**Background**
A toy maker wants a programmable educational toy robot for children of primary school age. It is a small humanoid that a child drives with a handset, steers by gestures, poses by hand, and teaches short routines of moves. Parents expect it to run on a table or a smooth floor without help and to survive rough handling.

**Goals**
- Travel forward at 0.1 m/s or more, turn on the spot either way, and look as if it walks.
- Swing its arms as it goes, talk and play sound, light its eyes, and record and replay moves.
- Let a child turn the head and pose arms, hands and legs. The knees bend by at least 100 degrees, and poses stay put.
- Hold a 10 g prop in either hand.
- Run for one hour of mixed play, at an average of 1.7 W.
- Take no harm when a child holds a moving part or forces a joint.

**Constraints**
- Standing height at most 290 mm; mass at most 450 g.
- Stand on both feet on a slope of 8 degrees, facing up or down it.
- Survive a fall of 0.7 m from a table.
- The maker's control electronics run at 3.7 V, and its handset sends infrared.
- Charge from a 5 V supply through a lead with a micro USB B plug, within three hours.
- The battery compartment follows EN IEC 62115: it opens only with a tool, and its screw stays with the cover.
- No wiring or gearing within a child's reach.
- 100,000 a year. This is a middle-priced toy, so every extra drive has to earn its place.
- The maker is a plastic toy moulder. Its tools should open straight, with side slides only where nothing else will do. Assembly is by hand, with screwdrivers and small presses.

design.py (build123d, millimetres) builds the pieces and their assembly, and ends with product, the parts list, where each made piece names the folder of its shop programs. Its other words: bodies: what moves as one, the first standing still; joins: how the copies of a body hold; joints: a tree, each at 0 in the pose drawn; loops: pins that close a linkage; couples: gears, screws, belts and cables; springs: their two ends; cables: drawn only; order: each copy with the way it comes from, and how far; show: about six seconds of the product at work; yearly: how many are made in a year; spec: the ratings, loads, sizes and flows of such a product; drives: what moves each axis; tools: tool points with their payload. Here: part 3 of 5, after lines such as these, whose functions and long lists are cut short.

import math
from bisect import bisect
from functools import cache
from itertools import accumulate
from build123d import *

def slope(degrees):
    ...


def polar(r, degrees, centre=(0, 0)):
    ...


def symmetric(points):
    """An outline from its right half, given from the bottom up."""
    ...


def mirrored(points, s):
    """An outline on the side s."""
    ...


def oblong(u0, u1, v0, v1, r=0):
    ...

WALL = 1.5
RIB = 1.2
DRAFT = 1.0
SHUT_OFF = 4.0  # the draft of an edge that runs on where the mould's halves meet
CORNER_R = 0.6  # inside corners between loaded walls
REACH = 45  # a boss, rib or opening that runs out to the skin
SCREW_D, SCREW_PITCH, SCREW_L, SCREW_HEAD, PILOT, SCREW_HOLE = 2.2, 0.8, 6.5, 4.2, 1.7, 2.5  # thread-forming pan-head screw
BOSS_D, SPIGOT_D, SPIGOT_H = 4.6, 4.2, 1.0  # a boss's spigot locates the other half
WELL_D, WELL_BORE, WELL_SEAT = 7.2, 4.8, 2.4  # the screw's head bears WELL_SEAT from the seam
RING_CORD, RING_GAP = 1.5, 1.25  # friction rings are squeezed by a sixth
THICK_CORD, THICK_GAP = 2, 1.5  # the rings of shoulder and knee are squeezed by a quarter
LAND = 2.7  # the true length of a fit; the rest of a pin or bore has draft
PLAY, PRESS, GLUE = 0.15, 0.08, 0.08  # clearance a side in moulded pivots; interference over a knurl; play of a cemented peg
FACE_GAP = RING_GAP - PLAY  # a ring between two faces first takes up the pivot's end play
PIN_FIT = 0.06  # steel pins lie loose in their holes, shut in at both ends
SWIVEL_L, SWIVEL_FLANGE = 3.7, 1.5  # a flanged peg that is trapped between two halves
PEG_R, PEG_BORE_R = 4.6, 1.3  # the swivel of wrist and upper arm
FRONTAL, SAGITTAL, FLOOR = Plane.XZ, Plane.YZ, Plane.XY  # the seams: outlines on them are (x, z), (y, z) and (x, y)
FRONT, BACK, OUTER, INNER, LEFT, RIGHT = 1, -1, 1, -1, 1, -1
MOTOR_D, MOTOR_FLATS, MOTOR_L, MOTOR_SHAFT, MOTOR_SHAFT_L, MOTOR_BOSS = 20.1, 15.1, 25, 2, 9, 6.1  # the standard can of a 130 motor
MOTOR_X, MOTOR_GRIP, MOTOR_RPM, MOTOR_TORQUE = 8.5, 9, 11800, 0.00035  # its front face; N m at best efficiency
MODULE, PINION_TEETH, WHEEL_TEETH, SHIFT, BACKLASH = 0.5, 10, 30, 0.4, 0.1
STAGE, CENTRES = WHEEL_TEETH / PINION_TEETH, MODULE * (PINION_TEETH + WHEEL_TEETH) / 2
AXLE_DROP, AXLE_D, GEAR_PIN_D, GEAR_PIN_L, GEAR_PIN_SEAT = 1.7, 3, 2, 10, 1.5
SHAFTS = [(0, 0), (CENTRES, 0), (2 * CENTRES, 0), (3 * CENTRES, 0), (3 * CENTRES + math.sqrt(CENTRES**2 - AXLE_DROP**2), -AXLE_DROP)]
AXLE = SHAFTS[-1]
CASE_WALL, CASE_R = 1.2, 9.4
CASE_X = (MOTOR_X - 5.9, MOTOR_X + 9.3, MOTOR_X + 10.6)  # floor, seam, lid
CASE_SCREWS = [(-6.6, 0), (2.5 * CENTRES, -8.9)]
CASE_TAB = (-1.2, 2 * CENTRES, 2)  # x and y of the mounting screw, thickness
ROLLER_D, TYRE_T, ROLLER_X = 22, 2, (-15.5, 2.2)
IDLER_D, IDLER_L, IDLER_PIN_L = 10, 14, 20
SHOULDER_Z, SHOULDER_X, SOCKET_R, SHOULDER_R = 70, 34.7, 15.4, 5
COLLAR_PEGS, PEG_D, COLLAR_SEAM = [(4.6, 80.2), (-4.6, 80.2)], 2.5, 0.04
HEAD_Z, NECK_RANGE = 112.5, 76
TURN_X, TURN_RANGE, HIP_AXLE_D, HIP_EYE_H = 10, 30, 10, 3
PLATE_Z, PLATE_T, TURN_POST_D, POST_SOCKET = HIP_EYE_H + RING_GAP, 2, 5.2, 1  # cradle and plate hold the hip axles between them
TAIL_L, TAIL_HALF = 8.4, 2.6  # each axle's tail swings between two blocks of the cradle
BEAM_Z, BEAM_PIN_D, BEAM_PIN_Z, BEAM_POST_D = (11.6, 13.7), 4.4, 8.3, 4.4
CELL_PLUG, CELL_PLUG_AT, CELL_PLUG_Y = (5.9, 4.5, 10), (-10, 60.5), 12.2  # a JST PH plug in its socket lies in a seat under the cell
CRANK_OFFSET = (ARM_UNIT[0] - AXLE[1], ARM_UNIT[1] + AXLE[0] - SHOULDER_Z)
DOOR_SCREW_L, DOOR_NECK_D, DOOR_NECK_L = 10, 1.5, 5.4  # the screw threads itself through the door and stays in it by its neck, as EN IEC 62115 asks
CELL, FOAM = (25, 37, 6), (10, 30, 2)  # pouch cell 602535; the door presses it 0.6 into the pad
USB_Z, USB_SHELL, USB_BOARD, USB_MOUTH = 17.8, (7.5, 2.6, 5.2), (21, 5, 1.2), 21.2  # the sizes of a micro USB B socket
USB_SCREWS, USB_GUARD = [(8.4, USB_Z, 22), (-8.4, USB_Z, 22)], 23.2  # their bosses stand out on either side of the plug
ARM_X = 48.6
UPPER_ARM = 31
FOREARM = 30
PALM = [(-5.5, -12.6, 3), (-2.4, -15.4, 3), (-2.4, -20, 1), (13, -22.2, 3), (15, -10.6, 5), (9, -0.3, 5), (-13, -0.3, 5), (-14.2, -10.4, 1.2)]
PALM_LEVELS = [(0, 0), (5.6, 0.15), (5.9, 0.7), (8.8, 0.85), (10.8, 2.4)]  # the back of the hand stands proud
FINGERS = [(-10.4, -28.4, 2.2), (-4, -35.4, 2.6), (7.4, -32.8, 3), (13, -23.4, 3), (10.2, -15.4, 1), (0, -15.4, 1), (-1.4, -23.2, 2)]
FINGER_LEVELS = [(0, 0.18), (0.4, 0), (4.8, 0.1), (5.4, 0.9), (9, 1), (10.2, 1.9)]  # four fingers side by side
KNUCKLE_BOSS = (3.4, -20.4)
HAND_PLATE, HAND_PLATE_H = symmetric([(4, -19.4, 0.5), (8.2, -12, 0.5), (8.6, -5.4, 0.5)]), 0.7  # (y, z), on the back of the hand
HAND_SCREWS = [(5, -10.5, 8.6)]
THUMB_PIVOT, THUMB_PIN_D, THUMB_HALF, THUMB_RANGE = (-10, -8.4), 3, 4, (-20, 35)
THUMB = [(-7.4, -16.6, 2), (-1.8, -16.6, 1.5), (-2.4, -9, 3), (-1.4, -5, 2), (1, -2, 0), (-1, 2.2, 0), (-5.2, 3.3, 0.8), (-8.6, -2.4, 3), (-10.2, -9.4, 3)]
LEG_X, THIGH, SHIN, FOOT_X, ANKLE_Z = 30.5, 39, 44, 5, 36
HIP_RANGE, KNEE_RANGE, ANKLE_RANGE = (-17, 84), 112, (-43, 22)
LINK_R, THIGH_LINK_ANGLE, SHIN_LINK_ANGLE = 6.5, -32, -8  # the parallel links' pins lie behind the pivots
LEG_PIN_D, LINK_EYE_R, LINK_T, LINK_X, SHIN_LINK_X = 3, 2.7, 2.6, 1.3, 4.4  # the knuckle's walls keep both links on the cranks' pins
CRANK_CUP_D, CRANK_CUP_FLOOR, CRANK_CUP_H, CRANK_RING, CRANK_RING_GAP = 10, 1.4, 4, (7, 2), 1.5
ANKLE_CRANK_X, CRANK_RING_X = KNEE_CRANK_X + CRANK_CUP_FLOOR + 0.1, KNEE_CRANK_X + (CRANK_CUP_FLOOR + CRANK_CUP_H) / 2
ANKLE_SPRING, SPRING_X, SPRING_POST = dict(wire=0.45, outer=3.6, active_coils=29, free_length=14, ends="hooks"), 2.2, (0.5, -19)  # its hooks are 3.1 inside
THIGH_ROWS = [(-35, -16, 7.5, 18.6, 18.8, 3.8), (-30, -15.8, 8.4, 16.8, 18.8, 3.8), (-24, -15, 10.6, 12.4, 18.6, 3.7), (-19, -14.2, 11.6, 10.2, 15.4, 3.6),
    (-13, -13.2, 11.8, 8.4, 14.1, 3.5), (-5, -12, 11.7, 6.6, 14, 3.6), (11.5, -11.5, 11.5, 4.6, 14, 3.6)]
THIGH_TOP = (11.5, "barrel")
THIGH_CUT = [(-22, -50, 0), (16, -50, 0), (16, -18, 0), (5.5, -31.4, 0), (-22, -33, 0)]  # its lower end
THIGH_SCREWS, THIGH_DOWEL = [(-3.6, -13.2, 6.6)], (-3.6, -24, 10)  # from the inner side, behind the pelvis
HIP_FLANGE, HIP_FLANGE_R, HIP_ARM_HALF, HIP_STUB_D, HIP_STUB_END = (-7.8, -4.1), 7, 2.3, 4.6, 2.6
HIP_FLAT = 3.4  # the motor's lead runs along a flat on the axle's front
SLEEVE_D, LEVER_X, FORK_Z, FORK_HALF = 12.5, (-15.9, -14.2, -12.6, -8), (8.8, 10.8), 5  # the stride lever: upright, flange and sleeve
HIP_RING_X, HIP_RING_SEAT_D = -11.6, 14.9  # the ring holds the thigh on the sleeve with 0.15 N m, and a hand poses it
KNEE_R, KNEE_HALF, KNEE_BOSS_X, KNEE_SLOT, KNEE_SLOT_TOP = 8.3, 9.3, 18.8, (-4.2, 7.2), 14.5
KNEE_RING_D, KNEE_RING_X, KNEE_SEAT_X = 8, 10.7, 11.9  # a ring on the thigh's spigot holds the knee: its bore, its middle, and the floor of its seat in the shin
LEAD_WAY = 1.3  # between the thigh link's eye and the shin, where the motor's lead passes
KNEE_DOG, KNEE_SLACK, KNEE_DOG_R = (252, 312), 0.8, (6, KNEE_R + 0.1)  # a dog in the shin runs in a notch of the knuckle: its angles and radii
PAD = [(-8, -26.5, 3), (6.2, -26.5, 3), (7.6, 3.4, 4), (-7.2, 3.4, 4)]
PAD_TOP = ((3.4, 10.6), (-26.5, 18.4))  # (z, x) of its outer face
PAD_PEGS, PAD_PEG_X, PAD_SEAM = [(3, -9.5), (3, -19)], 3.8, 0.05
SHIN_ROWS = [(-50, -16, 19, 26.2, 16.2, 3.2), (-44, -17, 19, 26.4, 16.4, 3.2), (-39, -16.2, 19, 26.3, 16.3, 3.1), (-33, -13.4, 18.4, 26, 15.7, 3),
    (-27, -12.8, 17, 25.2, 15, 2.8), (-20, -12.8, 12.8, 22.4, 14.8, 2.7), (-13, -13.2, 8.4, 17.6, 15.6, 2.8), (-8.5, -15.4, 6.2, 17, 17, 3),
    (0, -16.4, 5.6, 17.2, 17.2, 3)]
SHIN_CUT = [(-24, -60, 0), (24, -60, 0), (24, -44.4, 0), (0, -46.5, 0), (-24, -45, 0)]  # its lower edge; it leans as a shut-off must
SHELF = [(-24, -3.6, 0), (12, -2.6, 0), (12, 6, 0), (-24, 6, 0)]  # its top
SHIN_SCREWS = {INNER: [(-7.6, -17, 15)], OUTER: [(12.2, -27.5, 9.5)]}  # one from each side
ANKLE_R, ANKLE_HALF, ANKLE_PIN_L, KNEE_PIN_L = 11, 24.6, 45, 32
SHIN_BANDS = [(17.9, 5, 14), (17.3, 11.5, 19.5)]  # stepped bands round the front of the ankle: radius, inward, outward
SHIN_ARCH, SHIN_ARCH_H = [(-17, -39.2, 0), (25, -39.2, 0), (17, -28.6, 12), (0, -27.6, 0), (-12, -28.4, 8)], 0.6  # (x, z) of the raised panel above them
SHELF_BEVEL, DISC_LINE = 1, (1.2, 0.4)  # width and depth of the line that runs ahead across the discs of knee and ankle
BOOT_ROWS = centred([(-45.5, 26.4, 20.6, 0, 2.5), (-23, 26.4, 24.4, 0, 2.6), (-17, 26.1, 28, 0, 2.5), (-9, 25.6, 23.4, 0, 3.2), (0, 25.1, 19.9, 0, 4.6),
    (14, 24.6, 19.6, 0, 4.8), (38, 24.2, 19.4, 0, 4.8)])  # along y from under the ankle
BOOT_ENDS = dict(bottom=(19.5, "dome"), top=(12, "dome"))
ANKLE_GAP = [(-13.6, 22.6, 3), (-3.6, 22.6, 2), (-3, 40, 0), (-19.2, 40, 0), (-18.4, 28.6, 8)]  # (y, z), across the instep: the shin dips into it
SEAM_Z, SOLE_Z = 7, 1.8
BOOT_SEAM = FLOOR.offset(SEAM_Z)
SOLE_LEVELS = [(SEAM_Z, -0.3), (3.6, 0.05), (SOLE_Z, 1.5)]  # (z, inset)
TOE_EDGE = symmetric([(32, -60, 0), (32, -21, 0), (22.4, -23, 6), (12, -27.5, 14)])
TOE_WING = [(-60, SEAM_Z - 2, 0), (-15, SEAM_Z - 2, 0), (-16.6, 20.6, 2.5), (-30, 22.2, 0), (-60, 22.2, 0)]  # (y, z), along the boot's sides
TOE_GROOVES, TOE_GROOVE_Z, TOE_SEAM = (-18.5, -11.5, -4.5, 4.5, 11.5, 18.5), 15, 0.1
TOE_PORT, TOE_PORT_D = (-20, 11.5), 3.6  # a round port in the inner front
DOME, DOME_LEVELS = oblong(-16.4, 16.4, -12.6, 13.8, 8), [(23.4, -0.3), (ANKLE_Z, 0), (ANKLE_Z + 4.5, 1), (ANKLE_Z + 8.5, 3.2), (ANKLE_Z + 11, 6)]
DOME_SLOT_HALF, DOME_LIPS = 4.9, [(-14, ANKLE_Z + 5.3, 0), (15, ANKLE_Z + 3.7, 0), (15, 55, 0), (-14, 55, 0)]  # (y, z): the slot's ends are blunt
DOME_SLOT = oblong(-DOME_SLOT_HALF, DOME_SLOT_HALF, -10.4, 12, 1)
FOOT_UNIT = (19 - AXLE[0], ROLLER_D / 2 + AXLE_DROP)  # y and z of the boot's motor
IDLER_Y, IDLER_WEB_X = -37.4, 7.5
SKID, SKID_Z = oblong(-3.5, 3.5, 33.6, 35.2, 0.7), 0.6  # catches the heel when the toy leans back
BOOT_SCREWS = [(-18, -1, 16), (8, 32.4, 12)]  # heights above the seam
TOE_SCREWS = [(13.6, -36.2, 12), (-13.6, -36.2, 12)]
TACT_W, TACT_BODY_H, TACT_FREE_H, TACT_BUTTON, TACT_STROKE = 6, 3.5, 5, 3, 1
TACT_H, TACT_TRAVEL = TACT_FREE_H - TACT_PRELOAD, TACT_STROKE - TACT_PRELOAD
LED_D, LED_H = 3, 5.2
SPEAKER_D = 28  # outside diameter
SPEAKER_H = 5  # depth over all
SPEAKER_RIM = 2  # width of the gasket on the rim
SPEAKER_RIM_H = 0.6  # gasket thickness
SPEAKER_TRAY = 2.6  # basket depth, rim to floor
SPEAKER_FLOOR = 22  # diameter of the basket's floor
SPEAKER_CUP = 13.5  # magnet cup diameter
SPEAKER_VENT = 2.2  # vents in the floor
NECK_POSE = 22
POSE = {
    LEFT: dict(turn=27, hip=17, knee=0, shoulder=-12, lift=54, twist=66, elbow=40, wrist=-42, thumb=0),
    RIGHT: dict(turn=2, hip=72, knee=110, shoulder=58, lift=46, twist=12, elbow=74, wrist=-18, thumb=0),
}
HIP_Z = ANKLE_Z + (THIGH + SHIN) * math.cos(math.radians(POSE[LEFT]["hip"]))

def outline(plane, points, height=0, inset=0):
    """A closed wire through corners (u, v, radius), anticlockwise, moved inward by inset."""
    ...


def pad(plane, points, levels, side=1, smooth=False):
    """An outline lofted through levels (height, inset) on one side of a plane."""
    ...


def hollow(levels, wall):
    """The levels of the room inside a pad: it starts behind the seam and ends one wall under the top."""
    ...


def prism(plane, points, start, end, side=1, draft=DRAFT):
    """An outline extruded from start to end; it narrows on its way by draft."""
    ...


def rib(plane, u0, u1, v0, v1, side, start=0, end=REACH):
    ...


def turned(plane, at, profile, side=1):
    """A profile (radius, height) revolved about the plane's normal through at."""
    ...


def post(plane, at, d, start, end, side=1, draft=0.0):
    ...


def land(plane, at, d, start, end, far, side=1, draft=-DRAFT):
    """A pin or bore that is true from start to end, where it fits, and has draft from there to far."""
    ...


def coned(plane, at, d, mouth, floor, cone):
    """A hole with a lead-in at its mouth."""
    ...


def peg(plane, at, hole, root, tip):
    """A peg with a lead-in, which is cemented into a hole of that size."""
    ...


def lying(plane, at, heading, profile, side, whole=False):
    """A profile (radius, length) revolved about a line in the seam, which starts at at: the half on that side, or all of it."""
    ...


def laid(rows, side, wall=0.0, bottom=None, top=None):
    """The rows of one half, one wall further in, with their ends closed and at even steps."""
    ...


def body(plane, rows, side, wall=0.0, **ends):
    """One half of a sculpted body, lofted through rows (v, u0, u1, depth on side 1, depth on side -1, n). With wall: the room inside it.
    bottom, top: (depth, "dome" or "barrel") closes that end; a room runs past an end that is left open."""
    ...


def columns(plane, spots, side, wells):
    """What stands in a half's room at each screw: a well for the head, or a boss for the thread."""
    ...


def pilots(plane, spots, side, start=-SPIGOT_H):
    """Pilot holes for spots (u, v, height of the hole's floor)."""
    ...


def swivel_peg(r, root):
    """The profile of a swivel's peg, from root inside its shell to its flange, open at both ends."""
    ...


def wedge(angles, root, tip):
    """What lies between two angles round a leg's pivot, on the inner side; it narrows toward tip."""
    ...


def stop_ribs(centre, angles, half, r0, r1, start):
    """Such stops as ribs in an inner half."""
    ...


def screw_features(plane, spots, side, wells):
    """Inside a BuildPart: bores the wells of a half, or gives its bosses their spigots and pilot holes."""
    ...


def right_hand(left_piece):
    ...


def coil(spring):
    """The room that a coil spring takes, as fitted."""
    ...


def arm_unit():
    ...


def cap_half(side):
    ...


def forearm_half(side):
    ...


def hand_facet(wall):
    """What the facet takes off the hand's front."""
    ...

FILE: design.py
def hand_body(side, wall=0.0):
    with BuildPart() as half:
        add(pad(FRONTAL, PALM, hollow([(0, 0.45), *PALM_LEVELS[-2:]], wall - 0.1) if wall else PALM_LEVELS, side))
        add(pad(FRONTAL, FINGERS, [(-1, 0.6 + wall), (FINGER_LEVELS[-1][0] - wall, 0.95 + wall)] if wall else FINGER_LEVELS, side))
        if side == FRONT:
            add(hand_facet(wall), mode=Mode.SUBTRACT)
    return half.part


def hand_openings(side):
    """The gap in which the thumb swings, the bore of the wrist's peg, and behind the seat of the thumb's friction ring."""
    x, z = THUMB_PIVOT
    points = [(x - 12, z - 9, 0), (x + 1.2, z - 9, 0), (x + 4, z - 2, 3), (x + 3.6, z + 4, 3), (x - 12, z + 5, 0)]
    openings = [pad(FRONTAL, points, [(-1, -0.1), (THUMB_HALF + PLAY, 0)], side),
        lying(FRONTAL, (0, 0), 90, [(0, -3.2), (PEG_BORE_R, -3), (PEG_BORE_R, 7), (0, 7.2)], side, True)]
    return openings + [post(FRONTAL, THUMB_PIVOT, 6.3, 0, THUMB_HALF + FACE_GAP, side)] * (side == BACK)


def hand_half(side):
    with BuildPart() as room:
        add(hand_body(side, WALL))
        add([post(FRONTAL, THUMB_PIVOT, 5.8, THUMB_HALF - 1, 14, side, -DRAFT), *columns(FRONTAL, HAND_SCREWS, side, side == BACK)], mode=Mode.SUBTRACT)
    with BuildPart() as plate:
        add(pad(FRONTAL, PALM, [(0, -HAND_PLATE_H), (PALM_LEVELS[-2][0], 0.85 - HAND_PLATE_H)], side))
        add(prism(SAGITTAL, HAND_PLATE, 11, 18, 1, 0), mode=Mode.INTERSECT)
    with BuildPart() as half:
        add([hand_body(side), plate.part])
        add(lying(FRONTAL, (0, 0), 90, [(0, -1.4), (PEG_R + 1.6, -1.4), (PEG_R + 1.6, -0.1), *swivel_peg(PEG_R, 0), (0, SWIVEL_L + 1.6)], side))
        add(turned(FRONTAL, KNUCKLE_BOSS, [(0, 4), (3.6, 4), (3.5, 9.5), (3.3, 11.4), (2.5, 11.6), (2.2, 11.3), (1.4, 11.8), (0, 12)], side))
        add([room.part, *hand_openings(side)], mode=Mode.SUBTRACT)
        screw_features(FRONTAL, HAND_SCREWS, side, side == BACK)
        if side == FRONT:
            add(land(FRONTAL, THUMB_PIVOT, THUMB_PIN_D, THUMB_HALF + 1, THUMB_HALF - LAND, -THUMB_HALF - 3, side, 0.6))
        else:
            add(post(FRONTAL, THUMB_PIVOT, THUMB_PIN_D, 0, THUMB_HALF + 3.5, side), mode=Mode.SUBTRACT)
    return half.part


def make_thumb():
    pockets = [[(-8.5, -8.6, 0.5), (-3.7, -8.2, 0.5), (-3.4, -4.6, 0.5), (-6.9, -3, 0.5)], [(-6.6, -15, 0.5), (-3.3, -15, 0.5), (-3.7, -9.9, 0.5), (-8.4, -10.2, 0.5)]]
    with BuildPart() as thumb:
        add(pad(FRONTAL, THUMB, [(0, 0), (THUMB_HALF - 0.8, 0.08), (THUMB_HALF - 0.1, 0.6)]))
        add(post(FRONTAL, (0, 0), 6.6, 0, THUMB_HALF, FRONT, 1))
        add([prism(FRONTAL, pocket, 1, THUMB_HALF + 1, FRONT, -1) for pocket in pockets], mode=Mode.SUBTRACT)
        mirror(about=FRONTAL)
        add(post(FRONTAL, (0, 0), THUMB_PIN_D + PLAY, -5, 5), mode=Mode.SUBTRACT)
    return thumb.part

# ---- Leg
@cache
def make_left_hip_axle():
    """Turns on the pelvis cradle's post; stride lever and thigh swing on it, and its arm holds the thigh link and stops the thigh."""
    r, eye_x, stub = HIP_AXLE_D / 2, TURN_X - LEG_X, HIP_STUB_D / 2
    inner, outer = HIP_FLANGE
    pin = polar(LINK_R, THIGH_LINK_ANGLE)
    with BuildPart() as axle_:
        add(turned(SAGITTAL, (0, 0), [(0, eye_x - r + 0.4), (3.2, eye_x - 3.8), (4.4, eye_x - 2.2), (r, eye_x), (r, inner), (HIP_FLANGE_R, inner),
            (HIP_FLANGE_R, outer - 0.1), (stub, outer), (stub, HIP_STUB_END - 0.3), (stub - 0.3, HIP_STUB_END), (0, HIP_STUB_END)]))
        add(pad(FLOOR, oblong(eye_x - TAIL_L, eye_x, -TAIL_HALF, TAIL_HALF, 0.5), [(-HIP_EYE_H, 0.05), (0, 0), (HIP_EYE_H, 0.05)]))
        with Locations((eye_x, 0, HIP_EYE_H + 2), (eye_x, 0, -HIP_EYE_H - 2)):
            Box(2 * r + 1, 2 * r + 1, 4, mode=Mode.SUBTRACT)
        with BuildSketch(SAGITTAL.offset(inner + 0.15)):
            with Locations(pin):
                RectangleRounded(2 * HIP_ARM_HALF, 2 * HIP_ARM_HALF, 0.5, rotation=THIGH_LINK_ANGLE)
        extrude(amount=outer - inner - 0.2)
        add(turned(SAGITTAL, pin, [(0, outer - 0.5), (LEG_PIN_D / 2, outer - 0.5), (LEG_PIN_D / 2, -LINK_X - 0.2), (LEG_PIN_D / 2 - 0.3, 0.1 - LINK_X),
            (0, 0.1 - LINK_X)]))
        add(post(FLOOR, (eye_x, 0), TURN_POST_D + 0.2, -6, 6), mode=Mode.SUBTRACT)
        add(prism(FLOOR, oblong(eye_x + r - 0.6, outer - 2.4, -0.8, 1.4, 0.6), -1.6, 8, 1, -1), mode=Mode.SUBTRACT)  # cores it out
        flat = [(eye_x - 2, -9, 0), (outer + 1, -9, 0), (outer + 1, -HIP_FLAT, 0), (eye_x + 3.4, -HIP_FLAT, 2)]
        add(pad(FLOOR, flat, [(-8, -0.12), (0, 0), (8, -0.12)]), mode=Mode.SUBTRACT)
    return axle_.part


def make_stride_lever():
    """A sleeve on the hip axle, which carries the thigh; its fork reaches in over the pelvis plate to the stride beam's pin."""
    (back, face, step, end), (low, high) = LEVER_X, FORK_Z
    r, flange, gap, tip = SLEEVE_D / 2, HIP_RING_SEAT_D / 2 - 0.15, BEAM_PIN_D / 2 + 0.1, TURN_X - LEG_X - 1.7
    upright = symmetric([(r, -r, r - 0.05), (r, 2, r), (FORK_HALF, high + 0.1, 0.3)])
    with BuildPart() as lever:
        add(turned(SAGITTAL, (0, 0), [(0, face), (flange, face), (flange, step), (r, step), (r, step + LAND), (r - 0.03, end - 0.3), (r - 0.3, end), (0, end)]))
        add(prism(SAGITTAL, upright, face, back))
        for s in (1, -1):
            root, point_ = sorted((s * gap, s * (FORK_HALF - 0.05))), sorted((s * (gap + 0.07), s * (gap + 1.6)))
            add(Solid.make_loft([outline(SAGITTAL, oblong(*root, low - 0.05, high + 0.05, 0.3), back), outline(SAGITTAL, oblong(*point_, low + 0.05, high - 0.05, 0.3), tip)], True))
        bore = HIP_AXLE_D / 2 + 0.08
        add(turned(SAGITTAL, (0, 0), [(0, back), (bore + 0.2, back), (bore, back + 0.3), (bore, face + LAND), (bore + 0.05, end), (0, end)]), mode=Mode.SUBTRACT)
    return lever.part


def link(length, hub):
    """A bar with two eyes, along -y from its upper one; the lower eye's hub is hub long."""
    with BuildPart() as bar:
        with BuildSketch():
            with Locations((0, -length / 2)):
                Rectangle(3, length)
            with Locations((0, 0), (0, -length)):
                Circle(LINK_EYE_R)
        extrude(amount=LINK_T)
        if hub > LINK_T:
            add(post(FLOOR, (0, -length), 2 * LINK_EYE_R - 0.1, LINK_T - 0.1, hub, 1, 0.7))
        with Locations((0, 0), (0, -length)):
            Hole(LEG_PIN_D / 2 + 0.08)
    return bar.part


def make_thigh_link():
    return link(THIGH, LINK_T)


def make_shin_link():
    return link(SHIN, FOOT_X + DOME_SLOT[1][0] - 0.2 - SHIN_LINK_X)


def crank_disc():
    """The outline of both cranks at the knee: a disc with a lug for the link's pin."""
    with BuildSketch() as disc:
        Circle(CRANK_CUP_D / 2 + RIB)
        with Locations((LINK_R / 2, 0)):
            SlotCenterToCenter(LINK_R, 5)
    return disc.sketch


def crank_pin(root, way):
    r, tip = LEG_PIN_D / 2, root + way * (LINK_T + 0.15)
    return turned(FLOOR, (LINK_R, 0), [(0, root), (r, root), (r, tip - 0.3 * way), (r - 0.3, tip), (0, tip)])


def make_knee_crank():
    """The thigh link keeps it parallel to the pelvis; its cup holds the friction ring."""
    with BuildPart() as crank:
        extrude(crank_disc(), CRANK_CUP_FLOOR + 1.3)
        add(post(FLOOR, (0, 0), CRANK_CUP_D + 2 * RIB - 0.1, CRANK_CUP_FLOOR, CRANK_CUP_H, 1, DRAFT))
        add(crank_pin(0, -1))
        add([coned(FLOOR, (0, 0), CRANK_CUP_D, CRANK_CUP_H, CRANK_CUP_FLOOR, 0.3), post(FLOOR, (0, 0), LEG_PIN_D + 0.16, -1, CRANK_CUP_H)], mode=Mode.SUBTRACT)
    return crank.part


def make_ankle_crank():
    """The ring on its spigot takes it along with the knee crank, and it hands that on to the shin link."""
    r, flange = CRANK_CUP_D / 2 - CRANK_RING_GAP, CRANK_CUP_H - CRANK_CUP_FLOOR
    top = SHIN_LINK_X - 0.1 - ANKLE_CRANK_X
    with BuildPart() as crank:
        extrude(Pos(0, 0, flange) * crank_disc(), top - flange)
        add([turned(FLOOR, (0, 0), [(0, 0), (r - 0.3, 0), (r, 0.3), (r, flange), (0, flange)]), crank_pin(top, 1)])
        add(coned(FLOOR, (0, 0), LEG_PIN_D + 0.16, top, -1, 0.3), mode=Mode.SUBTRACT)
    return crank.part


@cache
def thigh_loft(side, wall=0.0):
    return body(SAGITTAL, THIGH_ROWS, side, wall, top=THIGH_TOP)


def knuckle_outline():
    return [(-KNEE_R, -THIGH - KNEE_R, KNEE_R - 0.05), (KNEE_R, -THIGH - KNEE_R, KNEE_R - 0.05), (KNEE_R, -THIGH + 3.4, 8), (3, -THIGH + 13, 0),
        (-KNEE_R, -THIGH + 13, 0)]


def thigh_body(side, wall=0.0):
    top = KNEE_HALF - wall * 1.4
    with BuildPart() as half:
        add(thigh_loft(side, wall))
        add(pad(SAGITTAL, THIGH_CUT, [(-2, -wall), (24, -wall - 0.5)], side), mode=Mode.SUBTRACT)
        if wall == WALL:
            fillet(half.edges(Select.NEW).filter_by(lambda edge: side * edge.center().X > 2), CORNER_R)
        add(post(SAGITTAL, (0, -THIGH), 2 * (KNEE_R + 0.6 + wall), top - 0.01, 24, side, -1), mode=Mode.SUBTRACT)
        add(prism(SAGITTAL, knuckle_outline(), 0, top, side) if not wall else pad(SAGITTAL, knuckle_outline(), [(-1, wall), (top, wall + 0.2)], side))
    return half.part


def knee_slot(side):
    """Where links and lead leave the knuckle, below and behind; in the outer half its front edge ends the shin link's swing."""
    near, far = (1.4, 1.4) if side == OUTER else (0, -2.6)
    points = [(near, -THIGH - 4, 0), (far, -THIGH - 12, 0), (16, -THIGH - 12, 0), (16, KNEE_SLOT_TOP - THIGH, 0), (1.6, KNEE_SLOT_TOP - THIGH, 0),
        (1.6, -THIGH + 4, 0), (4, -THIGH + 2, 0), (4, -THIGH - 2, 0)]
    return prism(SAGITTAL, points, -1, abs(KNEE_SLOT[side > 0]), side)


def hip_stops():
    """The axle's arm swings between two ribs, each backed by an arc round the flange."""
    ends = [THIGH_LINK_ANGLE + hip for hip in HIP_RANGE]
    start, r = -HIP_FLANGE[1] + 0.3, HIP_FLANGE_R + 0.2
    ring = turned(SAGITTAL, (0, 0), [(r, start), (r + WALL, start), (r + WALL + 0.15, 16), (r - 0.15, 16)], INNER)
    arcs = [ring & wedge((ends[0] - 70, ends[0] - 22), 17, 0), ring & wedge((ends[1] + 22, ends[1] + 62), 17, 0)]
    return [*arcs, *stop_ribs((0, 0), ends, HIP_ARM_HALF + 0.05, r - 0.4, 11, start)]


def hip_ring_seat():
    floor = 0.5 - HIP_RING_X - RING_CORD
    seat = land(SAGITTAL, (0, 0), HIP_RING_SEAT_D, floor, floor + 2, 18, INNER, -10)
    return seat.fillet(CORNER_R, seat.edges().filter_by(GeomType.CIRCLE).sort_by(Axis.X)[-1:])


def notch_ends():
    return KNEE_DOG[0] - 360 - KNEE_SLACK, KNEE_DOG[1] - 360 + KNEE_RANGE + KNEE_SLACK


def knee_notch():
    """What the shin's dog sweeps in the knuckle's inner side."""
    knee, (first, last) = (0, -THIGH), notch_ends()
    top = polar(KNEE_R + 0.7, last, knee)
    points = [(*knee, 0), (*polar(14, first, knee), 0), (14, -THIGH - 14, 0), (14, top[1], 0), (*top, 0)]
    return prism(SAGITTAL, points, -1, KNEE_HALF + 0.1, INNER, 0.6) - post(SAGITTAL, knee, 2 * KNEE_DOG_R[0] - 0.7, -2, 12, INNER, -0.6)


def knee_spigot():
    """It carries the knee's friction ring; the pin passes through it with room."""
    r, bore, tip = KNEE_RING_D / 2, (LEG_PIN_D + PLAY) / 2, KNEE_SEAT_X - 0.2
    return turned(SAGITTAL, (0, -THIGH), [(bore, KNEE_HALF), (r, KNEE_HALF), (r, tip - 0.3), (r - 0.3, tip), (bore + 0.2, tip)])


def thigh_half(side):
    knee = (0, -THIGH)
    keeper = [(*polar(r, angle), 0) for r, way in ((7.4, 1), (6.1, -1)) for angle in (-55, -18, 18, 55)[::way]]  # keeps the link on its pin
    (y, z, _), clear = THIGH_SCREWS[0], 0.2 - KNEE_SLOT[0]
    features = columns(SAGITTAL, THIGH_SCREWS, side, side == INNER)
    features.append(rib(SAGITTAL, y - RIB / 2, y + RIB / 2, -THIGH + (8.4 if side == OUTER else 0), z, side, clear))  # carries the knee's load, clear of links and lead
    features.append(post(SAGITTAL, THIGH_DOWEL[:2], SPIGOT_D + 2.4 if side == INNER else BOSS_D, 0, REACH, side, -DRAFT))
    if side == INNER:
        features += [post(SAGITTAL, (0, 0), HIP_RING_SEAT_D + 2 * RIB + 0.3, -LEVER_X[-1], 16, side, -DRAFT), *hip_stops()]
        features += [post(SAGITTAL, knee, 5.4, LINK_X, 12, side, -DRAFT), post(SAGITTAL, knee, 10.2, -KNEE_SLOT[0], 12, side, -DRAFT)]  # the wide step keeps the thigh link on its pin
        features += stop_ribs(knee, notch_ends(), -0.3, 4.4, KNEE_R + 1, 0.1 - KNEE_SLOT[0])
    else:
        features.append(post(SAGITTAL, knee, 7, SHIN_LINK_X + 0.1, 12, side, -DRAFT))
        features += [post(SAGITTAL, (0, 0), HIP_STUB_D + 3.8, 0, 10, side, -DRAFT), prism(SAGITTAL, keeper, 0, 10, side, -DRAFT),
            *(post(SAGITTAL, at, 5, 2.3, 16, side, -DRAFT) for at in PAD_PEGS)]
        features.append(rib(SAGITTAL, y, 14, KNEE_SLOT_TOP - THIGH - 0.2, KNEE_SLOT_TOP - THIGH + WALL, side))  # bridges the knee slot's end
    with BuildPart() as room:
        add(thigh_body(side, WALL))
        add(features, mode=Mode.SUBTRACT)
    with BuildPart() as half:
        add(thigh_body(side))
        add(room.part, mode=Mode.SUBTRACT)
        add([knee_slot(side), land(SAGITTAL, knee, LEG_PIN_D + PLAY, 12, KNEE_HALF - LAND, 0, side)], mode=Mode.SUBTRACT)
        screw_features(SAGITTAL, THIGH_SCREWS, side, side == INNER)
        if side == INNER:
            add([post(SAGITTAL, (0, 0), SLEEVE_D + PLAY, 5, 16, side), hip_ring_seat()], mode=Mode.SUBTRACT)
            add([knee_notch(), post(SAGITTAL, THIGH_DOWEL[:2], SPIGOT_D + 0.2, -1, 15.5, side, DRAFT)], mode=Mode.SUBTRACT)
        else:
            screw_features(SAGITTAL, [THIGH_DOWEL], side, False)
            add(post(SAGITTAL, (0, 0), HIP_STUB_D + 0.2, -1, HIP_STUB_END + 0.1, side), mode=Mode.SUBTRACT)
            add([land(SAGITTAL, at, PEG_D, PAD_PEG_X - 0.2, PAD_PEG_X + LAND - 0.1, 20, side, -1.2) for at in PAD_PEGS], mode=Mode.SUBTRACT)
            add(pad(SAGITTAL, keeper, [(0.3 - LINK_X, 0.05), (0.2, 0.03)]))
            add(knee_spigot())
            fillet(half.edges().filter_by(GeomType.CIRCLE).filter_by(lambda edge: math.isclose(2 * edge.radius, KNEE_RING_D)).sort_by(Axis.X)[0], CORNER_R)  # its root
    return half.part


def pad_body(wall=0.0):
    """A chamfered block whose face leans with the thigh."""
    (z0, x0), (z1, x1) = PAD_TOP
    lean = (x1 - x0) / (z1 - z0)
    wires = [outline(SAGITTAL, PAD, 2, wall - 0.3)]
    for drop, inset in ((1.6 + wall * 0.4, wall), (wall, 1.6 + wall * 0.4)):
        face = Plane((x0 - lean * z0 - drop, 0, 0), x_dir=(0, 1, 0), z_dir=(1, 0, -lean))
        wires.append(outline(face, [(y, z * math.hypot(1, lean), r) for y, z, r in PAD], 0, inset))
    return Solid.make_loft(wires, True)


def make_left_thigh_pad():
    y, z = PAD_PEGS[1]
    with BuildPart() as room:
        add(pad_body(WALL).moved(Pos(-0.01, 0, 0)))
        add([rib(SAGITTAL, y - RIB / 2, y + RIB / 2, -30, 6, OUTER), rib(SAGITTAL, -10, 10, z - RIB / 2, z + RIB / 2, OUTER)], mode=Mode.SUBTRACT)  # they steady the pegs
    with BuildPart() as cover:
        add(pad_body())
        add([room.part, thigh_loft(OUTER).moved(Pos(PAD_SEAM, 0, 0))], mode=Mode.SUBTRACT)
        (z0, x0), (z1, x1) = PAD_TOP
        for y, z in PAD_PEGS:
            add(peg(SAGITTAL, (y, z), PEG_D, x0 + (z - z0) * (x1 - x0) / (z1 - z0) - 0.9, PAD_PEG_X))
    return cover.part


@cache
def shin_loft(side, wall=0.0):
    return body(SAGITTAL, SHIN_ROWS, side, wall)


def ankle_face(side):
    return ANKLE_HALF + side * FOOT_X


def shin_body(side, wall=0.0):
    """The shell with the bosses of knee and ankle; with wall, the room in it."""
    knee, ankle, gap = KNEE_R + 0.2 - wall * (1.8 if side == OUTER else 1.3), ANKLE_R - wall, KNEE_HALF + PLAY
    out, face = KNEE_BOSS_X - wall * 1.6, ankle_face(side) - wall * 1.3
    with BuildPart() as half:
        add(shin_loft(side, wall))
        add(pad(SAGITTAL, SHELF, [(-2, -wall), (24, -wall - 0.5)], side), mode=Mode.SUBTRACT)
        if not wall:
            chamfer(half.edges().filter_by(GeomType.BSPLINE).sort_by_distance((side * 10, -15, 0))[0], SHELF_BEVEL)
        add(turned(SAGITTAL, (0, 0), [(0, gap - 1), (knee, gap - 1), (knee - 0.2, out - 1), (knee - 1.1, out), (0, out)], side))
        add(turned(SAGITTAL, (0, -SHIN), [(0, 10), (ankle + 0.2, 10), (ankle, face - 1.6), (ankle - 1.6, face), (0, face)], side))
    return half.part


def shin_openings(side):
    """What the thigh's knuckle and the links sweep at the top, and the boot at the bottom."""
    gap = KNEE_HALF + PLAY
    behind = [(0.2, 6, 0), (0.2, -6, 0), (4.1, -16.4, 0), (16, -16.4, 0), (16, 6, 0)]
    return [
        post(SAGITTAL, (0, 0), 2 * KNEE_R + 0.9, gap, -1, side, 1 - SHUT_OFF),
        post(SAGITTAL, (0, 0), 2 * (LINK_R + LINK_EYE_R + LEAD_WAY), -KNEE_SLOT[0], -1, side, 1 - SHUT_OFF),
        prism(SAGITTAL, behind, gap - 0.02, -1, side, 1 - SHUT_OFF),
        prism(SAGITTAL, SHIN_CUT, -1, ankle_face(side) - 3.4, side, SHUT_OFF - 1),
    ]


def shin_bands(side):
    bands = []
    for r, inward, outward in SHIN_BANDS:
        points = [(*polar(r, 161), 0), (*polar(r / math.cos(math.radians(13)), 174), r), (*polar(r, 187.2), 0), (*polar(r - 5, 187.2), 0), (*polar(r - 5, 161), 0)]
        bands.append(prism(SAGITTAL, [(y, z - SHIN, radius * 0.9) for y, z, radius in points], 0, outward if side == OUTER else inward, side))
    return bands


def shin_arch(side):
    with BuildPart() as panel:
        add(shin_loft(side).moved(Pos(0, -SHIN_ARCH_H, 0)))
        add(prism(FRONTAL, SHIN_ARCH, 9, 20, FRONT, 0), mode=Mode.INTERSECT)
    return panel.part


def disc_line(side, z, start, r, face, bevel, root):
    """A shallow V groove from a disc's ring over its bevel and along its rim."""
    wide, deep = DISC_LINE
    floor = [(start, face + 1), (start, face - deep), (r - bevel - deep / 2, face - deep), (r - deep, face - bevel - deep / 2), (r - deep + 0.2, root), (r + 1, root), (r + 1, face + 1)]
    return pad(FLOOR, mirrored([(x, -y, 0) for y, x in floor], side), [(z - wide / 2, deep + 0.1), (z, 0), (z + wide / 2, deep + 0.1)])


def knee_dog():
    (near, far), tip, root = KNEE_DOG_R, 0.3 - KNEE_SLOT[0], KNEE_HALF + PLAY + 0.3
    ring = turned(SAGITTAL, (0, 0), [(near + 0.05, tip), (far - 0.05, tip), (far + 0.05, root), (near - 0.05, root)], INNER)
    return ring & wedge(KNEE_DOG, root + 0.1, tip - 0.1)


def knee_seat():
    """The bore that squeezes the knee's friction ring, with a lead-in."""
    r, mouth = KNEE_RING_D / 2 + THICK_GAP, KNEE_HALF + PLAY
    wall = [(r + (KNEE_RING_X - x) * slope(DRAFT), x) for x in (mouth + 0.5, KNEE_SEAT_X)]
    return turned(SAGITTAL, (0, 0), [(0, mouth - 0.1), (r + 0.6, mouth - 0.1), *wall, (0, KNEE_SEAT_X)])


def shin_half(side):
    ankle, gap, face, pin_end = (0, -SHIN), KNEE_HALF + PLAY, ankle_face(side), ANKLE_PIN_L / 2 + 0.2 + side * FOOT_X
    features = [post(SAGITTAL, (0, 0), 5.8, gap, 22, side, -DRAFT), post(SAGITTAL, ankle, 6, DOME[1][0] + 0.25 + side * FOOT_X, 36, side, -DRAFT)]
    features += columns(SAGITTAL, SHIN_SCREWS[side], side, True) + columns(SAGITTAL, SHIN_SCREWS[-side], side, False)
    features.append(post(SAGITTAL, SPRING_POST, LEG_PIN_D + (2.6 if side == INNER else 0), 0, REACH, side, -0.8))  # the spring hooks on a post, whose tip lies in the other half
    near, far = KNEE_DOG_R if side == INNER else (5.5, 6.8)
    features.append(turned(SAGITTAL, (0, 0), [(near - 0.1, gap), (far + 0.25, gap), (far + 0.4, 22), (near - 0.3, 22)], side))  # carries the dog, or the friction ring's seat
    if side == OUTER:
        features += [rib(SAGITTAL, -u, u, -v, v, side, gap) for u, v in ((far, RIB / 2), (RIB / 2, far))]  # a cross of ribs is the seat's floor, and shuts the ring in
    with BuildPart() as room:
        add(shin_body(side, WALL))
        add(features, mode=Mode.SUBTRACT)
    with BuildPart() as half:
        add([shin_body(side), shin_arch(side), *shin_bands(side)])
        add(room.part, mode=Mode.SUBTRACT)
        add(shin_openings(side), mode=Mode.SUBTRACT)
        for head_side, spots in SHIN_SCREWS.items():
            screw_features(SAGITTAL, spots, side, side == head_side)
        add(turned(SAGITTAL, ankle, [(3.6, face + 1), (3.6, face - 0.1), (4.8, face - 0.9), (5.6, face - 0.9), (6.4, face + 0.1), (6.4, face + 1)], side),
            mode=Mode.SUBTRACT)  # the ring in the ankle disc
        add([disc_line(side, -SHIN, 5.9, ANKLE_R, face, 1.6, face - 5), disc_line(side, 0, 3, KNEE_R, KNEE_BOSS_X, 1, KNEE_BOSS_X - 2.5)], mode=Mode.SUBTRACT)
        add([post(SAGITTAL, (0, 0), 2, 5, 22, side), post(SAGITTAL, (0, 0), 6.6, KNEE_BOSS_X - 0.9, 22, side, -20)], mode=Mode.SUBTRACT)  # the pin's end shows, but can't come out
        add([land(SAGITTAL, at, LEG_PIN_D + PIN_FIT, end, end - LAND, 5, side) for at, end in (((0, 0), KNEE_PIN_L / 2 + 0.2), (ankle, pin_end))],
            mode=Mode.SUBTRACT)
        if side == INNER:
            add(knee_dog())
            add(post(SAGITTAL, SPRING_POST, LEG_PIN_D + 0.2, -1, 12, side, 0.6), mode=Mode.SUBTRACT)
        else:
            (y, z, _), r = SHIN_SCREWS[OUTER][0], LEG_PIN_D / 2
            add(knee_seat(), mode=Mode.SUBTRACT)
            add(prism(SAGITTAL, oblong(y, y + 8, z - 1.2, z + 2.3), 11, 24, side, -DRAFT), mode=Mode.SUBTRACT)  # takes the feather edge off the screw's well
            add(turned(SAGITTAL, SPRING_POST, [(0, -LAND), (r - 0.4, -LAND), (r - 0.04, 0.4 - LAND), (r, 0), (0, 0)]))
    return half.part


def spring_ends(s):
    """Where the ankle spring's coils end, over the link pin and under the post: (y, z) in the shin."""
    pin = Vector(*polar(LINK_R, SHIN_LINK_ANGLE + POSE[s]["hip"] - POSE[s]["knee"], (0, -SHIN)))
    hook = (Vector(*SPRING_POST) - pin).normalized() * LEG_PIN_D / 2
    return pin + hook, Vector(*SPRING_POST) - hook


def ankle_spring(s):
    """The same spring on both sides, drawn out as far as each ankle stands."""
    low, high = spring_ends(s)
    return {**ANKLE_SPRING, "fitted_length": round((high - low).length, 1)}


def make_left_ankle_spring():
    return coil(ankle_spring(LEFT))


def make_right_ankle_spring():
    return coil(ankle_spring(RIGHT))


def boot_outline(z, inset):
    rows = laid(BOOT_ROWS, 1, inset, **BOOT_ENDS)
    right, left = ([(s * half, y, z) for y, _, half, *_ in rows[::s]] for s in (1, -1))
    steps = list(range(len(rows)))
    return Wire([Edge.make_spline(right, parameters=steps), Edge.make_line(right[-1], left[0]), Edge.make_spline(left, parameters=steps),
        Edge.make_line(left[-1], right[0])])


@cache
def boot_body(wall=0.0):
    return body(BOOT_SEAM, BOOT_ROWS, 1, wall, **BOOT_ENDS)


def toe_space(gap=0.0):
    return pad(FLOOR, TOE_EDGE, [(SEAM_Z - 1.5, -gap), (36, 0.6 - gap)]) + pad(SAGITTAL, TOE_WING, [(-33, -gap), (33, -gap)])


def ankle_gap():
    return prism(SAGITTAL, ANKLE_GAP, -30, 30, 1, 0)


def foot_unit():
    return Pos(0, *FOOT_UNIT)


def dome(wall=0.0):
    return pad(FLOOR, DOME, hollow(DOME_LEVELS, wall) if wall else DOME_LEVELS)


def dome_relief():
    """The shin's front edge passes under the dome's."""
    return prism(FLOOR, oblong(-17.1, 17.1, -14.6, -5.8), ANKLE_Z - 3.6, SEAM_Z + 12, 1, -SHUT_OFF)


def ankle_holes():
    """For the ankle's pin and the shin link's; the shin's discs shut both in."""
    return [post(SAGITTAL, (0, ANKLE_Z), LEG_PIN_D + PLAY, -30, 30), post(SAGITTAL, polar(LINK_R, SHIN_LINK_ANGLE, (0, ANKLE_Z)), LEG_PIN_D + PIN_FIT, -30, 30)]


def make_boot():
    case_top = FOOT_UNIT[1] + CASE_R + 0.05
    with BuildPart() as room:
        add(boot_body(WALL))
        add([rib(FLOOR, 3, 17, y, y + RIB, 1, case_top, 40) for y in (-22, 17)], mode=Mode.SUBTRACT)  # the ribs hold the gear unit down
        fillet(room.edges(Select.NEW), CORNER_R / 2)
        add(columns(BOOT_SEAM, BOOT_SCREWS, 1, False), mode=Mode.SUBTRACT)
    with BuildPart() as dome_room:
        add(dome(WALL))
        add([rib(FLOOR, s * 5.1, s * (5.1 + WALL), -16, 16, 1, ANKLE_Z - 4.5, 55) for s in (1, -1)], mode=Mode.SUBTRACT)
        fillet(dome_room.edges(Select.NEW), CORNER_R)
    with BuildPart() as lips:
        add(prism(FLOOR, oblong(-DOME_SLOT_HALF, DOME_SLOT_HALF, -16, 16), ANKLE_Z - 1.5, 55, 1, -0.6))
        add(prism(SAGITTAL, DOME_LIPS, -6, 6, 1, 0), mode=Mode.INTERSECT)
    with BuildPart() as boot:
        add(boot_body())
        add(dome())
        fillet(boot.edges(Select.NEW), CORNER_R)
        add([toe_space(TOE_SEAM), ankle_gap() - dome()], mode=Mode.SUBTRACT)
        add([room.part, dome_room.part, dome_relief()], mode=Mode.SUBTRACT)
        add([prism(FLOOR, DOME_SLOT, ANKLE_Z - 1.5, 55, 1, -0.6), lips.part, *ankle_holes()], mode=Mode.SUBTRACT)
        screw_features(BOOT_SEAM, BOOT_SCREWS, 1, False)
    return boot.part


def toe_port():
    return post(FRONTAL, TOE_PORT, TOE_PORT_D, 33, 60)


@cache
def make_left_toe_cap():
    with BuildPart() as grooves:
        for x in TOE_GROOVES:
            front = BOOT_ROWS[0][0] + 1 + (x / 7.6) ** 2
            add(prism(FLOOR, oblong(x - 0.9, x + 0.9, front - 3.5, front + 5.6, 0.8), TOE_GROOVE_Z, 32, 1, -2))
        add(boot_body().moved(Pos(0, 0.3, -0.5)), mode=Mode.SUBTRACT)
    with BuildPart() as room:
        add(boot_body(WALL))
        add(columns(BOOT_SEAM, TOE_SCREWS, 1, False), mode=Mode.SUBTRACT)
        for s in (1, -1):  # a cross of webs over each end of the idler's pin, tied to toe, roof and screw boss
            add(rib(FLOOR, s * IDLER_WEB_X, s * (IDLER_WEB_X + RIB), -48, IDLER_Y + 4, 1, SEAM_Z), mode=Mode.SUBTRACT)
            add(rib(FLOOR, s * (IDLER_WEB_X + 0.5), s * (TOE_SCREWS[0][0] - 1), IDLER_Y - RIB / 2, IDLER_Y + RIB / 2, 1, SEAM_Z), mode=Mode.SUBTRACT)
    with BuildPart() as cap:
        add(boot_body())
        add(toe_space(), mode=Mode.INTERSECT)
        add([room.part, grooves.part, toe_port()], mode=Mode.SUBTRACT)
        for wide, long in ((RIB, 2.4), (2.3, RIB / 2)):  # the webs' feet bear on the pin
            add([prism(FLOOR, oblong(*sorted((s * IDLER_WEB_X, s * (IDLER_WEB_X + wide))), IDLER_Y - long, IDLER_Y + long), (IDLER_D + GEAR_PIN_D) / 2 + 0.05, SEAM_Z, 1, 0)
                for s in (1, -1)])
        screw_features(BOOT_SEAM, TOE_SCREWS, 1, False)
    return cap.part


def sole_body(wall=0.0):
    levels = [(SEAM_Z + 1, wall - 0.3), (SOLE_Z + wall - 0.1, wall + 0.4)] if wall else SOLE_LEVELS
    return Solid.make_loft([boot_outline(*level) for level in levels], True)


def make_sole():
    y, z = FOOT_UNIT
    tab = (CASE_TAB[0], y + CASE_TAB[1])
    axle_y, screws = y + AXLE[0], BOOT_SCREWS + TOE_SCREWS
    with BuildPart() as room:
        add(sole_body(WALL))
        add([post(BOOT_SEAM, at[:2], WELL_D, 0, 8, -1, -DRAFT) for at in screws], mode=Mode.SUBTRACT)
        add([rib(FLOOR, s * 7.4, s * 11.2, IDLER_Y - 2.4, IDLER_Y + 2.4, 1, IDLER_D / 2 + 0.9, 0) for s in (1, -1)], mode=Mode.SUBTRACT)
    with BuildPart() as sole:
        add(sole_body())
        add(room.part, mode=Mode.SUBTRACT)
        add([post(FLOOR, tab, BOSS_D, z - CASE_TAB[2] / 2, SOLE_Z + 1, 1, -DRAFT), prism(FLOOR, SKID, SOLE_Z + 0.1, SKID_Z, 1, 10)])
        add([rib(FLOOR, CASE_X[2] + 0.15, CASE_X[2] + 0.15 + RIB, v, v + 6, 1, SEAM_Z - 0.3, SOLE_Z + 1) for v in (y, y + 12)])  # the gear unit's cradle
        add(rib(FLOOR, MOTOR_X - MOTOR_L - 1.7 - RIB, MOTOR_X - MOTOR_L - 1.7, y - 3, y + 3, 1, z + 1, SOLE_Z + 1))  # behind the motor
        windows = [oblong(ROLLER_X[0] - 0.8, CASE_X[0], axle_y - 8.8, axle_y + 8.8, 1),
            oblong(CASE_X[0] - 0.4, CASE_X[2] + 2.2, y + CASE_SCREWS[1][0] - 6.4, axle_y + 6.6, 1),
            oblong(-IDLER_L / 2 - 0.3, IDLER_L / 2 + 0.3, IDLER_Y - 5.4, IDLER_Y + 5.4, 1)]
        add([prism(FLOOR, window, 0, SEAM_Z - 0.5, 1, 0) for window in windows], mode=Mode.SUBTRACT)
        with BuildSketch(SAGITTAL):  # the notch for the idler's pin
            with Locations((IDLER_Y, IDLER_D / 2 + 2)):
                SlotCenterToCenter(4, GEAR_PIN_D + PIN_FIT, rotation=90)
        extrude(amount=IDLER_PIN_L / 2 + 0.15, both=True, mode=Mode.SUBTRACT)
        screw_features(BOOT_SEAM, screws, -1, True)
        add(pilots(FLOOR, [(*tab, -SOLE_Z - 1.2)], -1, CASE_TAB[2] / 2 - z), mode=Mode.SUBTRACT)
    return sole.part


# ---- Left and right halves
@cache
def make_left_cap_front():
    return cap_half(FRONT)


def make_right_cap_front():
    return right_hand(make_left_cap_front())


@cache
def make_left_cap_back():
    return cap_half(BACK)


def make_right_cap_back():
    return right_hand(make_left_cap_back())


@cache
def make_left_forearm_front():
    return forearm_half(FRONT)


def make_right_forearm_front():
    return right_hand(make_left_forearm_front())


@cache
def make_left_forearm_back():
    return forearm_half(BACK)


def make_right_forearm_back():
    return right_hand(make_left_forearm_back())


@cache
def make_left_hand_front():
    return hand_half(FRONT)


def make_right_hand_front():
    return right_hand(make_left_hand_front())


@cache
def make_left_hand_back():
    return hand_half(BACK)


def make_right_hand_back():
    return right_hand(make_left_hand_back())


@cache
def make_left_thigh_outer():
    return thigh_half(OUTER)


def make_right_thigh_outer():
    return right_hand(make_left_thigh_outer())


@cache
def make_left_thigh_inner():
    return thigh_half(INNER)


def make_right_thigh_inner():
    return right_hand(make_left_thigh_inner())


@cache
def make_left_shin_outer():
    return shin_half(OUTER)


def make_right_shin_outer():
    return right_hand(make_left_shin_outer())


@cache
def make_left_shin_inner():
    return shin_half(INNER)


def make_right_shin_inner():
    return right_hand(make_left_shin_inner())


def make_right_thigh_pad():
    return right_hand(make_left_thigh_pad())


def make_right_toe_cap():
    return right_hand(make_left_toe_cap())


def make_right_hip_axle():
    return right_hand(make_left_hip_axle())


# ---- Bought parts
def make_screw(length=SCREW_L, neck=0):
    r, head = SCREW_D / 2, SCREW_HEAD / 2
    shank = [(r, -neck - 0.3), (DOOR_NECK_D / 2, -neck), (DOOR_NECK_D / 2, 0)] if neck else [(r, 0)]
    with BuildPart() as screw:
        with BuildSketch(Plane.XZ):
            Polygon((0, -length), (0.2, -length), (r, 0.8 * SCREW_D - length), *shank, (head, 0), (head, 1.05), (1.4, 1.8), (0, 1.8), align=None)
        revolve(axis=Axis.Z)
        with BuildSketch(Plane.XY.offset(0.8)):
            Rectangle(2.2, 0.5)
            Rectangle(0.5, 2.2)
        extrude(amount=2, mode=Mode.SUBTRACT)
    return screw.part

def make_pin(d, length):
    with BuildPart() as pin:
        Cylinder(d / 2, length, align=(Align.CENTER, Align.CENTER, Align.MIN))
        chamfer(pin.edges().filter_by(GeomType.CIRCLE), d / 10)
    return pin.part


def make_ring(bore, cord=RING_CORD):
    with BuildPart() as ring:
        Torus((bore + cord) / 2, cord / 2)
    return ring.part


def make_speaker_basket():
    a, b, g = SPEAKER_D / 2 - SPEAKER_RIM - 0.8, SPEAKER_FLOOR / 2, -SPEAKER_RIM_H
    with BuildPart() as basket:
        with BuildSketch(Plane.XZ):  # 0.5 mm sheet, pressed to a tray with a flat rim
            with BuildLine():
                Polyline((0, -SPEAKER_TRAY), (b, -SPEAKER_TRAY), (a, g), (SPEAKER_D / 2, g), (SPEAKER_D / 2, g - 0.5), (a + 0.5, g - 0.5),
                    (b + 0.4, -SPEAKER_TRAY - 0.5), (0, -SPEAKER_TRAY - 0.5), close=True)
            make_face()
        revolve(axis=Axis.Z)
        with PolarLocations((SPEAKER_CUP + SPEAKER_FLOOR) / 4, 6):
            Cylinder(SPEAKER_VENT / 2, 100, mode=Mode.SUBTRACT)
        with Locations((0, 0, -SPEAKER_H)):
            Cylinder(SPEAKER_CUP / 2, SPEAKER_H - SPEAKER_TRAY, align=(Align.CENTER, Align.CENTER, Align.MIN))  # the magnet in its cup
        fillet(basket.edges().group_by(Axis.Z)[0], 0.5)
    return basket.part


def make_speaker_cone():
    a, g, c = SPEAKER_D / 2 - SPEAKER_RIM, -SPEAKER_RIM_H, SPEAKER_CUP * 0.36
    roll, low = 0.07 * SPEAKER_D, -SPEAKER_TRAY + 0.6
    with BuildPart() as cone:
        with BuildSketch(Plane.XZ):  # rim, roll, cone and dome: one curve drawn twice, 0.25 mm apart
            with BuildLine():
                for up in (0, 0.25):
                    Line((a - 0.02, g + up), (a - 0.8, g + up))
                    ThreePointArc((a - 0.8, g + up), (a - 0.8 - roll / 2, g + up + 0.1 * roll), (a - 0.8 - roll, g + up))
                    Line((a - 0.8 - roll, g + up), (c, low + up))
                    ThreePointArc((c, low + up), (c / 2, low + up + 0.19 * c), (0, low + up + 0.25 * c))
                Line((a - 0.02, g), (a - 0.02, g + 0.25))
                Line((0, low + 0.25 * c), (0, low + 0.25 * c + 0.25))
            make_face()
        revolve(axis=Axis.Z)
    return cone.part


def make_speaker_gasket():
    with BuildPart() as gasket:
        Cylinder(SPEAKER_D / 2, SPEAKER_RIM_H, align=(Align.CENTER, Align.CENTER, Align.MAX))
        Cylinder(SPEAKER_D / 2 - SPEAKER_RIM, SPEAKER_RIM_H, align=(Align.CENTER, Align.CENTER, Align.MAX), mode=Mode.SUBTRACT)
    return gasket.part


def make_speaker_terminals():
    wide = (SPEAKER_FLOOR - SPEAKER_CUP) / 2 - 0.6
    with BuildPart() as terminals:
        with Locations((0, -(SPEAKER_FLOOR + SPEAKER_CUP) / 4, -SPEAKER_TRAY - 0.5)):
            Box(SPEAKER_CUP * 0.38, wide, 0.6, align=(Align.CENTER, Align.CENTER, Align.MAX))
        with Locations((-SPEAKER_CUP * 0.1, -(SPEAKER_FLOOR + SPEAKER_CUP) / 4, -SPEAKER_TRAY - 1.1),
            (SPEAKER_CUP * 0.1, -(SPEAKER_FLOOR + SPEAKER_CUP) / 4, -SPEAKER_TRAY - 1.1)):
            Cylinder(min(wide, SPEAKER_CUP * 0.2) * 0.4, 0.2, align=(Align.CENTER, Align.CENTER, Align.MAX))  # solder
    return terminals.part


def make_cell():
    with BuildPart() as cell:
        Box(*CELL, align=(Align.CENTER, Align.CENTER, Align.MIN))
        fillet(cell.edges().filter_by(Axis.Y), 2)
    return cell.part


def make_cell_connector():
    wide, high, long = CELL_PLUG
    with BuildPart() as connector:
        Box(wide, high, long - 2, align=(Align.CENTER, Align.CENTER, Align.MIN))
        Box(wide - 0.1, high - 1.3, long, align=(Align.CENTER, Align.CENTER, Align.MIN))  # the cell's plug, which pulls out of it
    return connector.part


def make_foam_pad():
    with BuildPart() as foam:
        Box(*FOAM, align=(Align.CENTER, Align.CENTER, Align.MIN))
    return foam.part


def make_charging_socket():
    with BuildPart() as socket:
        with Locations((0, 0, -USB_SHELL[2])):
            Box(*USB_BOARD, align=(Align.CENTER, Align.CENTER, Align.MAX))
        with Locations(*((x, 0) for x, *_ in USB_SCREWS)):
            Hole(SCREW_HOLE / 2, 10)
        with BuildSketch():
            RectangleRounded(*USB_SHELL[:2], 0.8)
        extrude(amount=-USB_SHELL[2])
        with BuildSketch():
            RectangleRounded(6.9, 1.85, 0.5)
            Rectangle(5, 0.6, mode=Mode.SUBTRACT)
        extrude(amount=-3.5, mode=Mode.SUBTRACT)
    return socket.part


def make_switch_body():
    with BuildPart() as switch:
        Box(TACT_W, TACT_W, TACT_BODY_H, align=(Align.CENTER, Align.CENTER, Align.MIN))
        with GridLocations(6.6, 4, 2, 2):
            Box(1.6, 0.7, 0.3, align=(Align.CENTER, Align.CENTER, Align.MIN))  # terminals
        with Locations((0, 0, TACT_BODY_H)):
            Cylinder(TACT_BUTTON / 2 + 0.1, 2.6, mode=Mode.SUBTRACT)
    return switch.part


def make_switch_plunger():
    with BuildPart() as plunger:
        with BuildSketch(Plane.XY.offset(TACT_BODY_H - 0.8)):
            Circle(TACT_BUTTON / 2)
        extrude(amount=TACT_H - TACT_BODY_H + 0.8)
    return plunger.part


def make_lamp():
    with BuildPart() as lamp:
        Cylinder(LED_D / 2, LED_H, align=(Align.CENTER, Align.CENTER, Align.MIN))
        fillet(lamp.edges().sort_by(Axis.Z)[-1], LED_D / 2 - 0.1)
        Cylinder(LED_D / 2 + 0.4, 1, align=(Align.CENTER, Align.CENTER, Align.MIN))
    return lamp.part


# ---- Where each link stands
SIDES = LEFT, RIGHT
TORSO = Pos(0, 0, HIP_Z)
HEAD = TORSO * Pos(0, 0, HEAD_Z) * Rot(0, 0, NECK_POSE)


def links(s, turn, hip, knee, shoulder, lift, twist, elbow, wrist, thumb):
    at = {"hip axle": TORSO * Pos(s * TURN_X, 0, 0) * Rot(0, 0, s * turn) * Pos(s * (LEG_X - TURN_X), 0, 0)}
    at["thigh"] = at["hip axle"] * Rot(-hip, 0, 0)
    at["shin"] = at["thigh"] * Pos(0, 0, -THIGH) * Rot(knee, 0, 0)
    at["knee crank"] = at["shin"] * Rot(hip - knee, 0, 0)
    at["ankle"] = at["shin"] * Pos(s * FOOT_X, 0, -SHIN) * Rot(hip - knee, 0, 0)
    at["boot"] = at["ankle"] * Pos(0, 0, -ANKLE_Z)
    at["thigh link"] = at["hip axle"] * Pos(0, *polar(LINK_R, THIGH_LINK_ANGLE)) * Rot(-hip, 0, 0)
    at["shin link"] = at["knee crank"] * Pos(0, *polar(LINK_R, SHIN_LINK_ANGLE)) * Rot(knee - hip, 0, 0)
    at["cap"] = TORSO * Pos(s * ARM_X, 0, SHOULDER_Z) * Rot(-shoulder, 0, 0)
    at["ball"] = at["cap"] * Rot(0, -s * lift, 0)
    at["upper arm"] = at["ball"] * Rot(0, 0, s * twist)
    at["forearm"] = at["upper arm"] * Pos(0, 0, -UPPER_ARM) * Rot(0, s * elbow, 0)
    at["hand"] = at["forearm"] * Pos(0, 0, -FOREARM - 0.1) * Rot(0, 0, s * wrist)
    at["thumb"] = at["hand"] * Pos(s * THUMB_PIVOT[0], 0, THUMB_PIVOT[1]) * Rot(0, -s * thumb, 0) * Rot(0, 0, 90 - 90 * s)
    return at


AT = {s: links(s, **POSE[s]) for s in SIDES}
UNITS = [AT[LEFT]["boot"] * foot_unit(), AT[RIGHT]["boot"] * foot_unit(), TORSO * arm_unit()]
CRANK_ANGLE = math.degrees(math.atan2(CRANK_OFFSET[1], CRANK_OFFSET[0]))


def on_x(x, at=(0, 0), angle=0, way=1):
    """Stands a piece that is drawn about z on a line along x through at (y, z)."""
    return Location(Plane((x, *at), x_dir=(0, *polar(1, angle)), z_dir=(way, 0, 0)))


def on_seam(plane, at, height, side):
    """Stands a piece that is drawn about z at height on one side of a seam, facing away from it."""
    return Location(Plane(plane.from_local_coords((*at[:2], side * height)), x_dir=plane.x_dir, z_dir=plane.z_dir * side))


def spring_place(s):
    low, high = spring_ends(s)
    return AT[s]["shin"] * Location(Plane((s * SPRING_X, low.X, low.Y), x_dir=(1, 0, 0), z_dir=(0, (high - low).X, (high - low).Y)))


def gear_angles():
    """How far each shaft is turned, from the motor on, so that a gap faces each tooth."""
    angles = [0]
    for (y0, z0), (y1, z1) in zip(SHAFTS, SHAFTS[1:]):
        line = math.degrees(math.atan2(z1 - z0, y1 - y0))
        angles.append(line + 180 - (angles[-1] - line) / STAGE + 180 / WHEEL_TEETH)
    return angles


GEAR_ANGLES = gear_angles()
SIDE_NAME = {LEFT: "left", RIGHT: "right"}
UNIT_NAMES = "left roller", "right roller", "arm crank"
UNIT_BODIES = "left boot", "right boot", "torso"
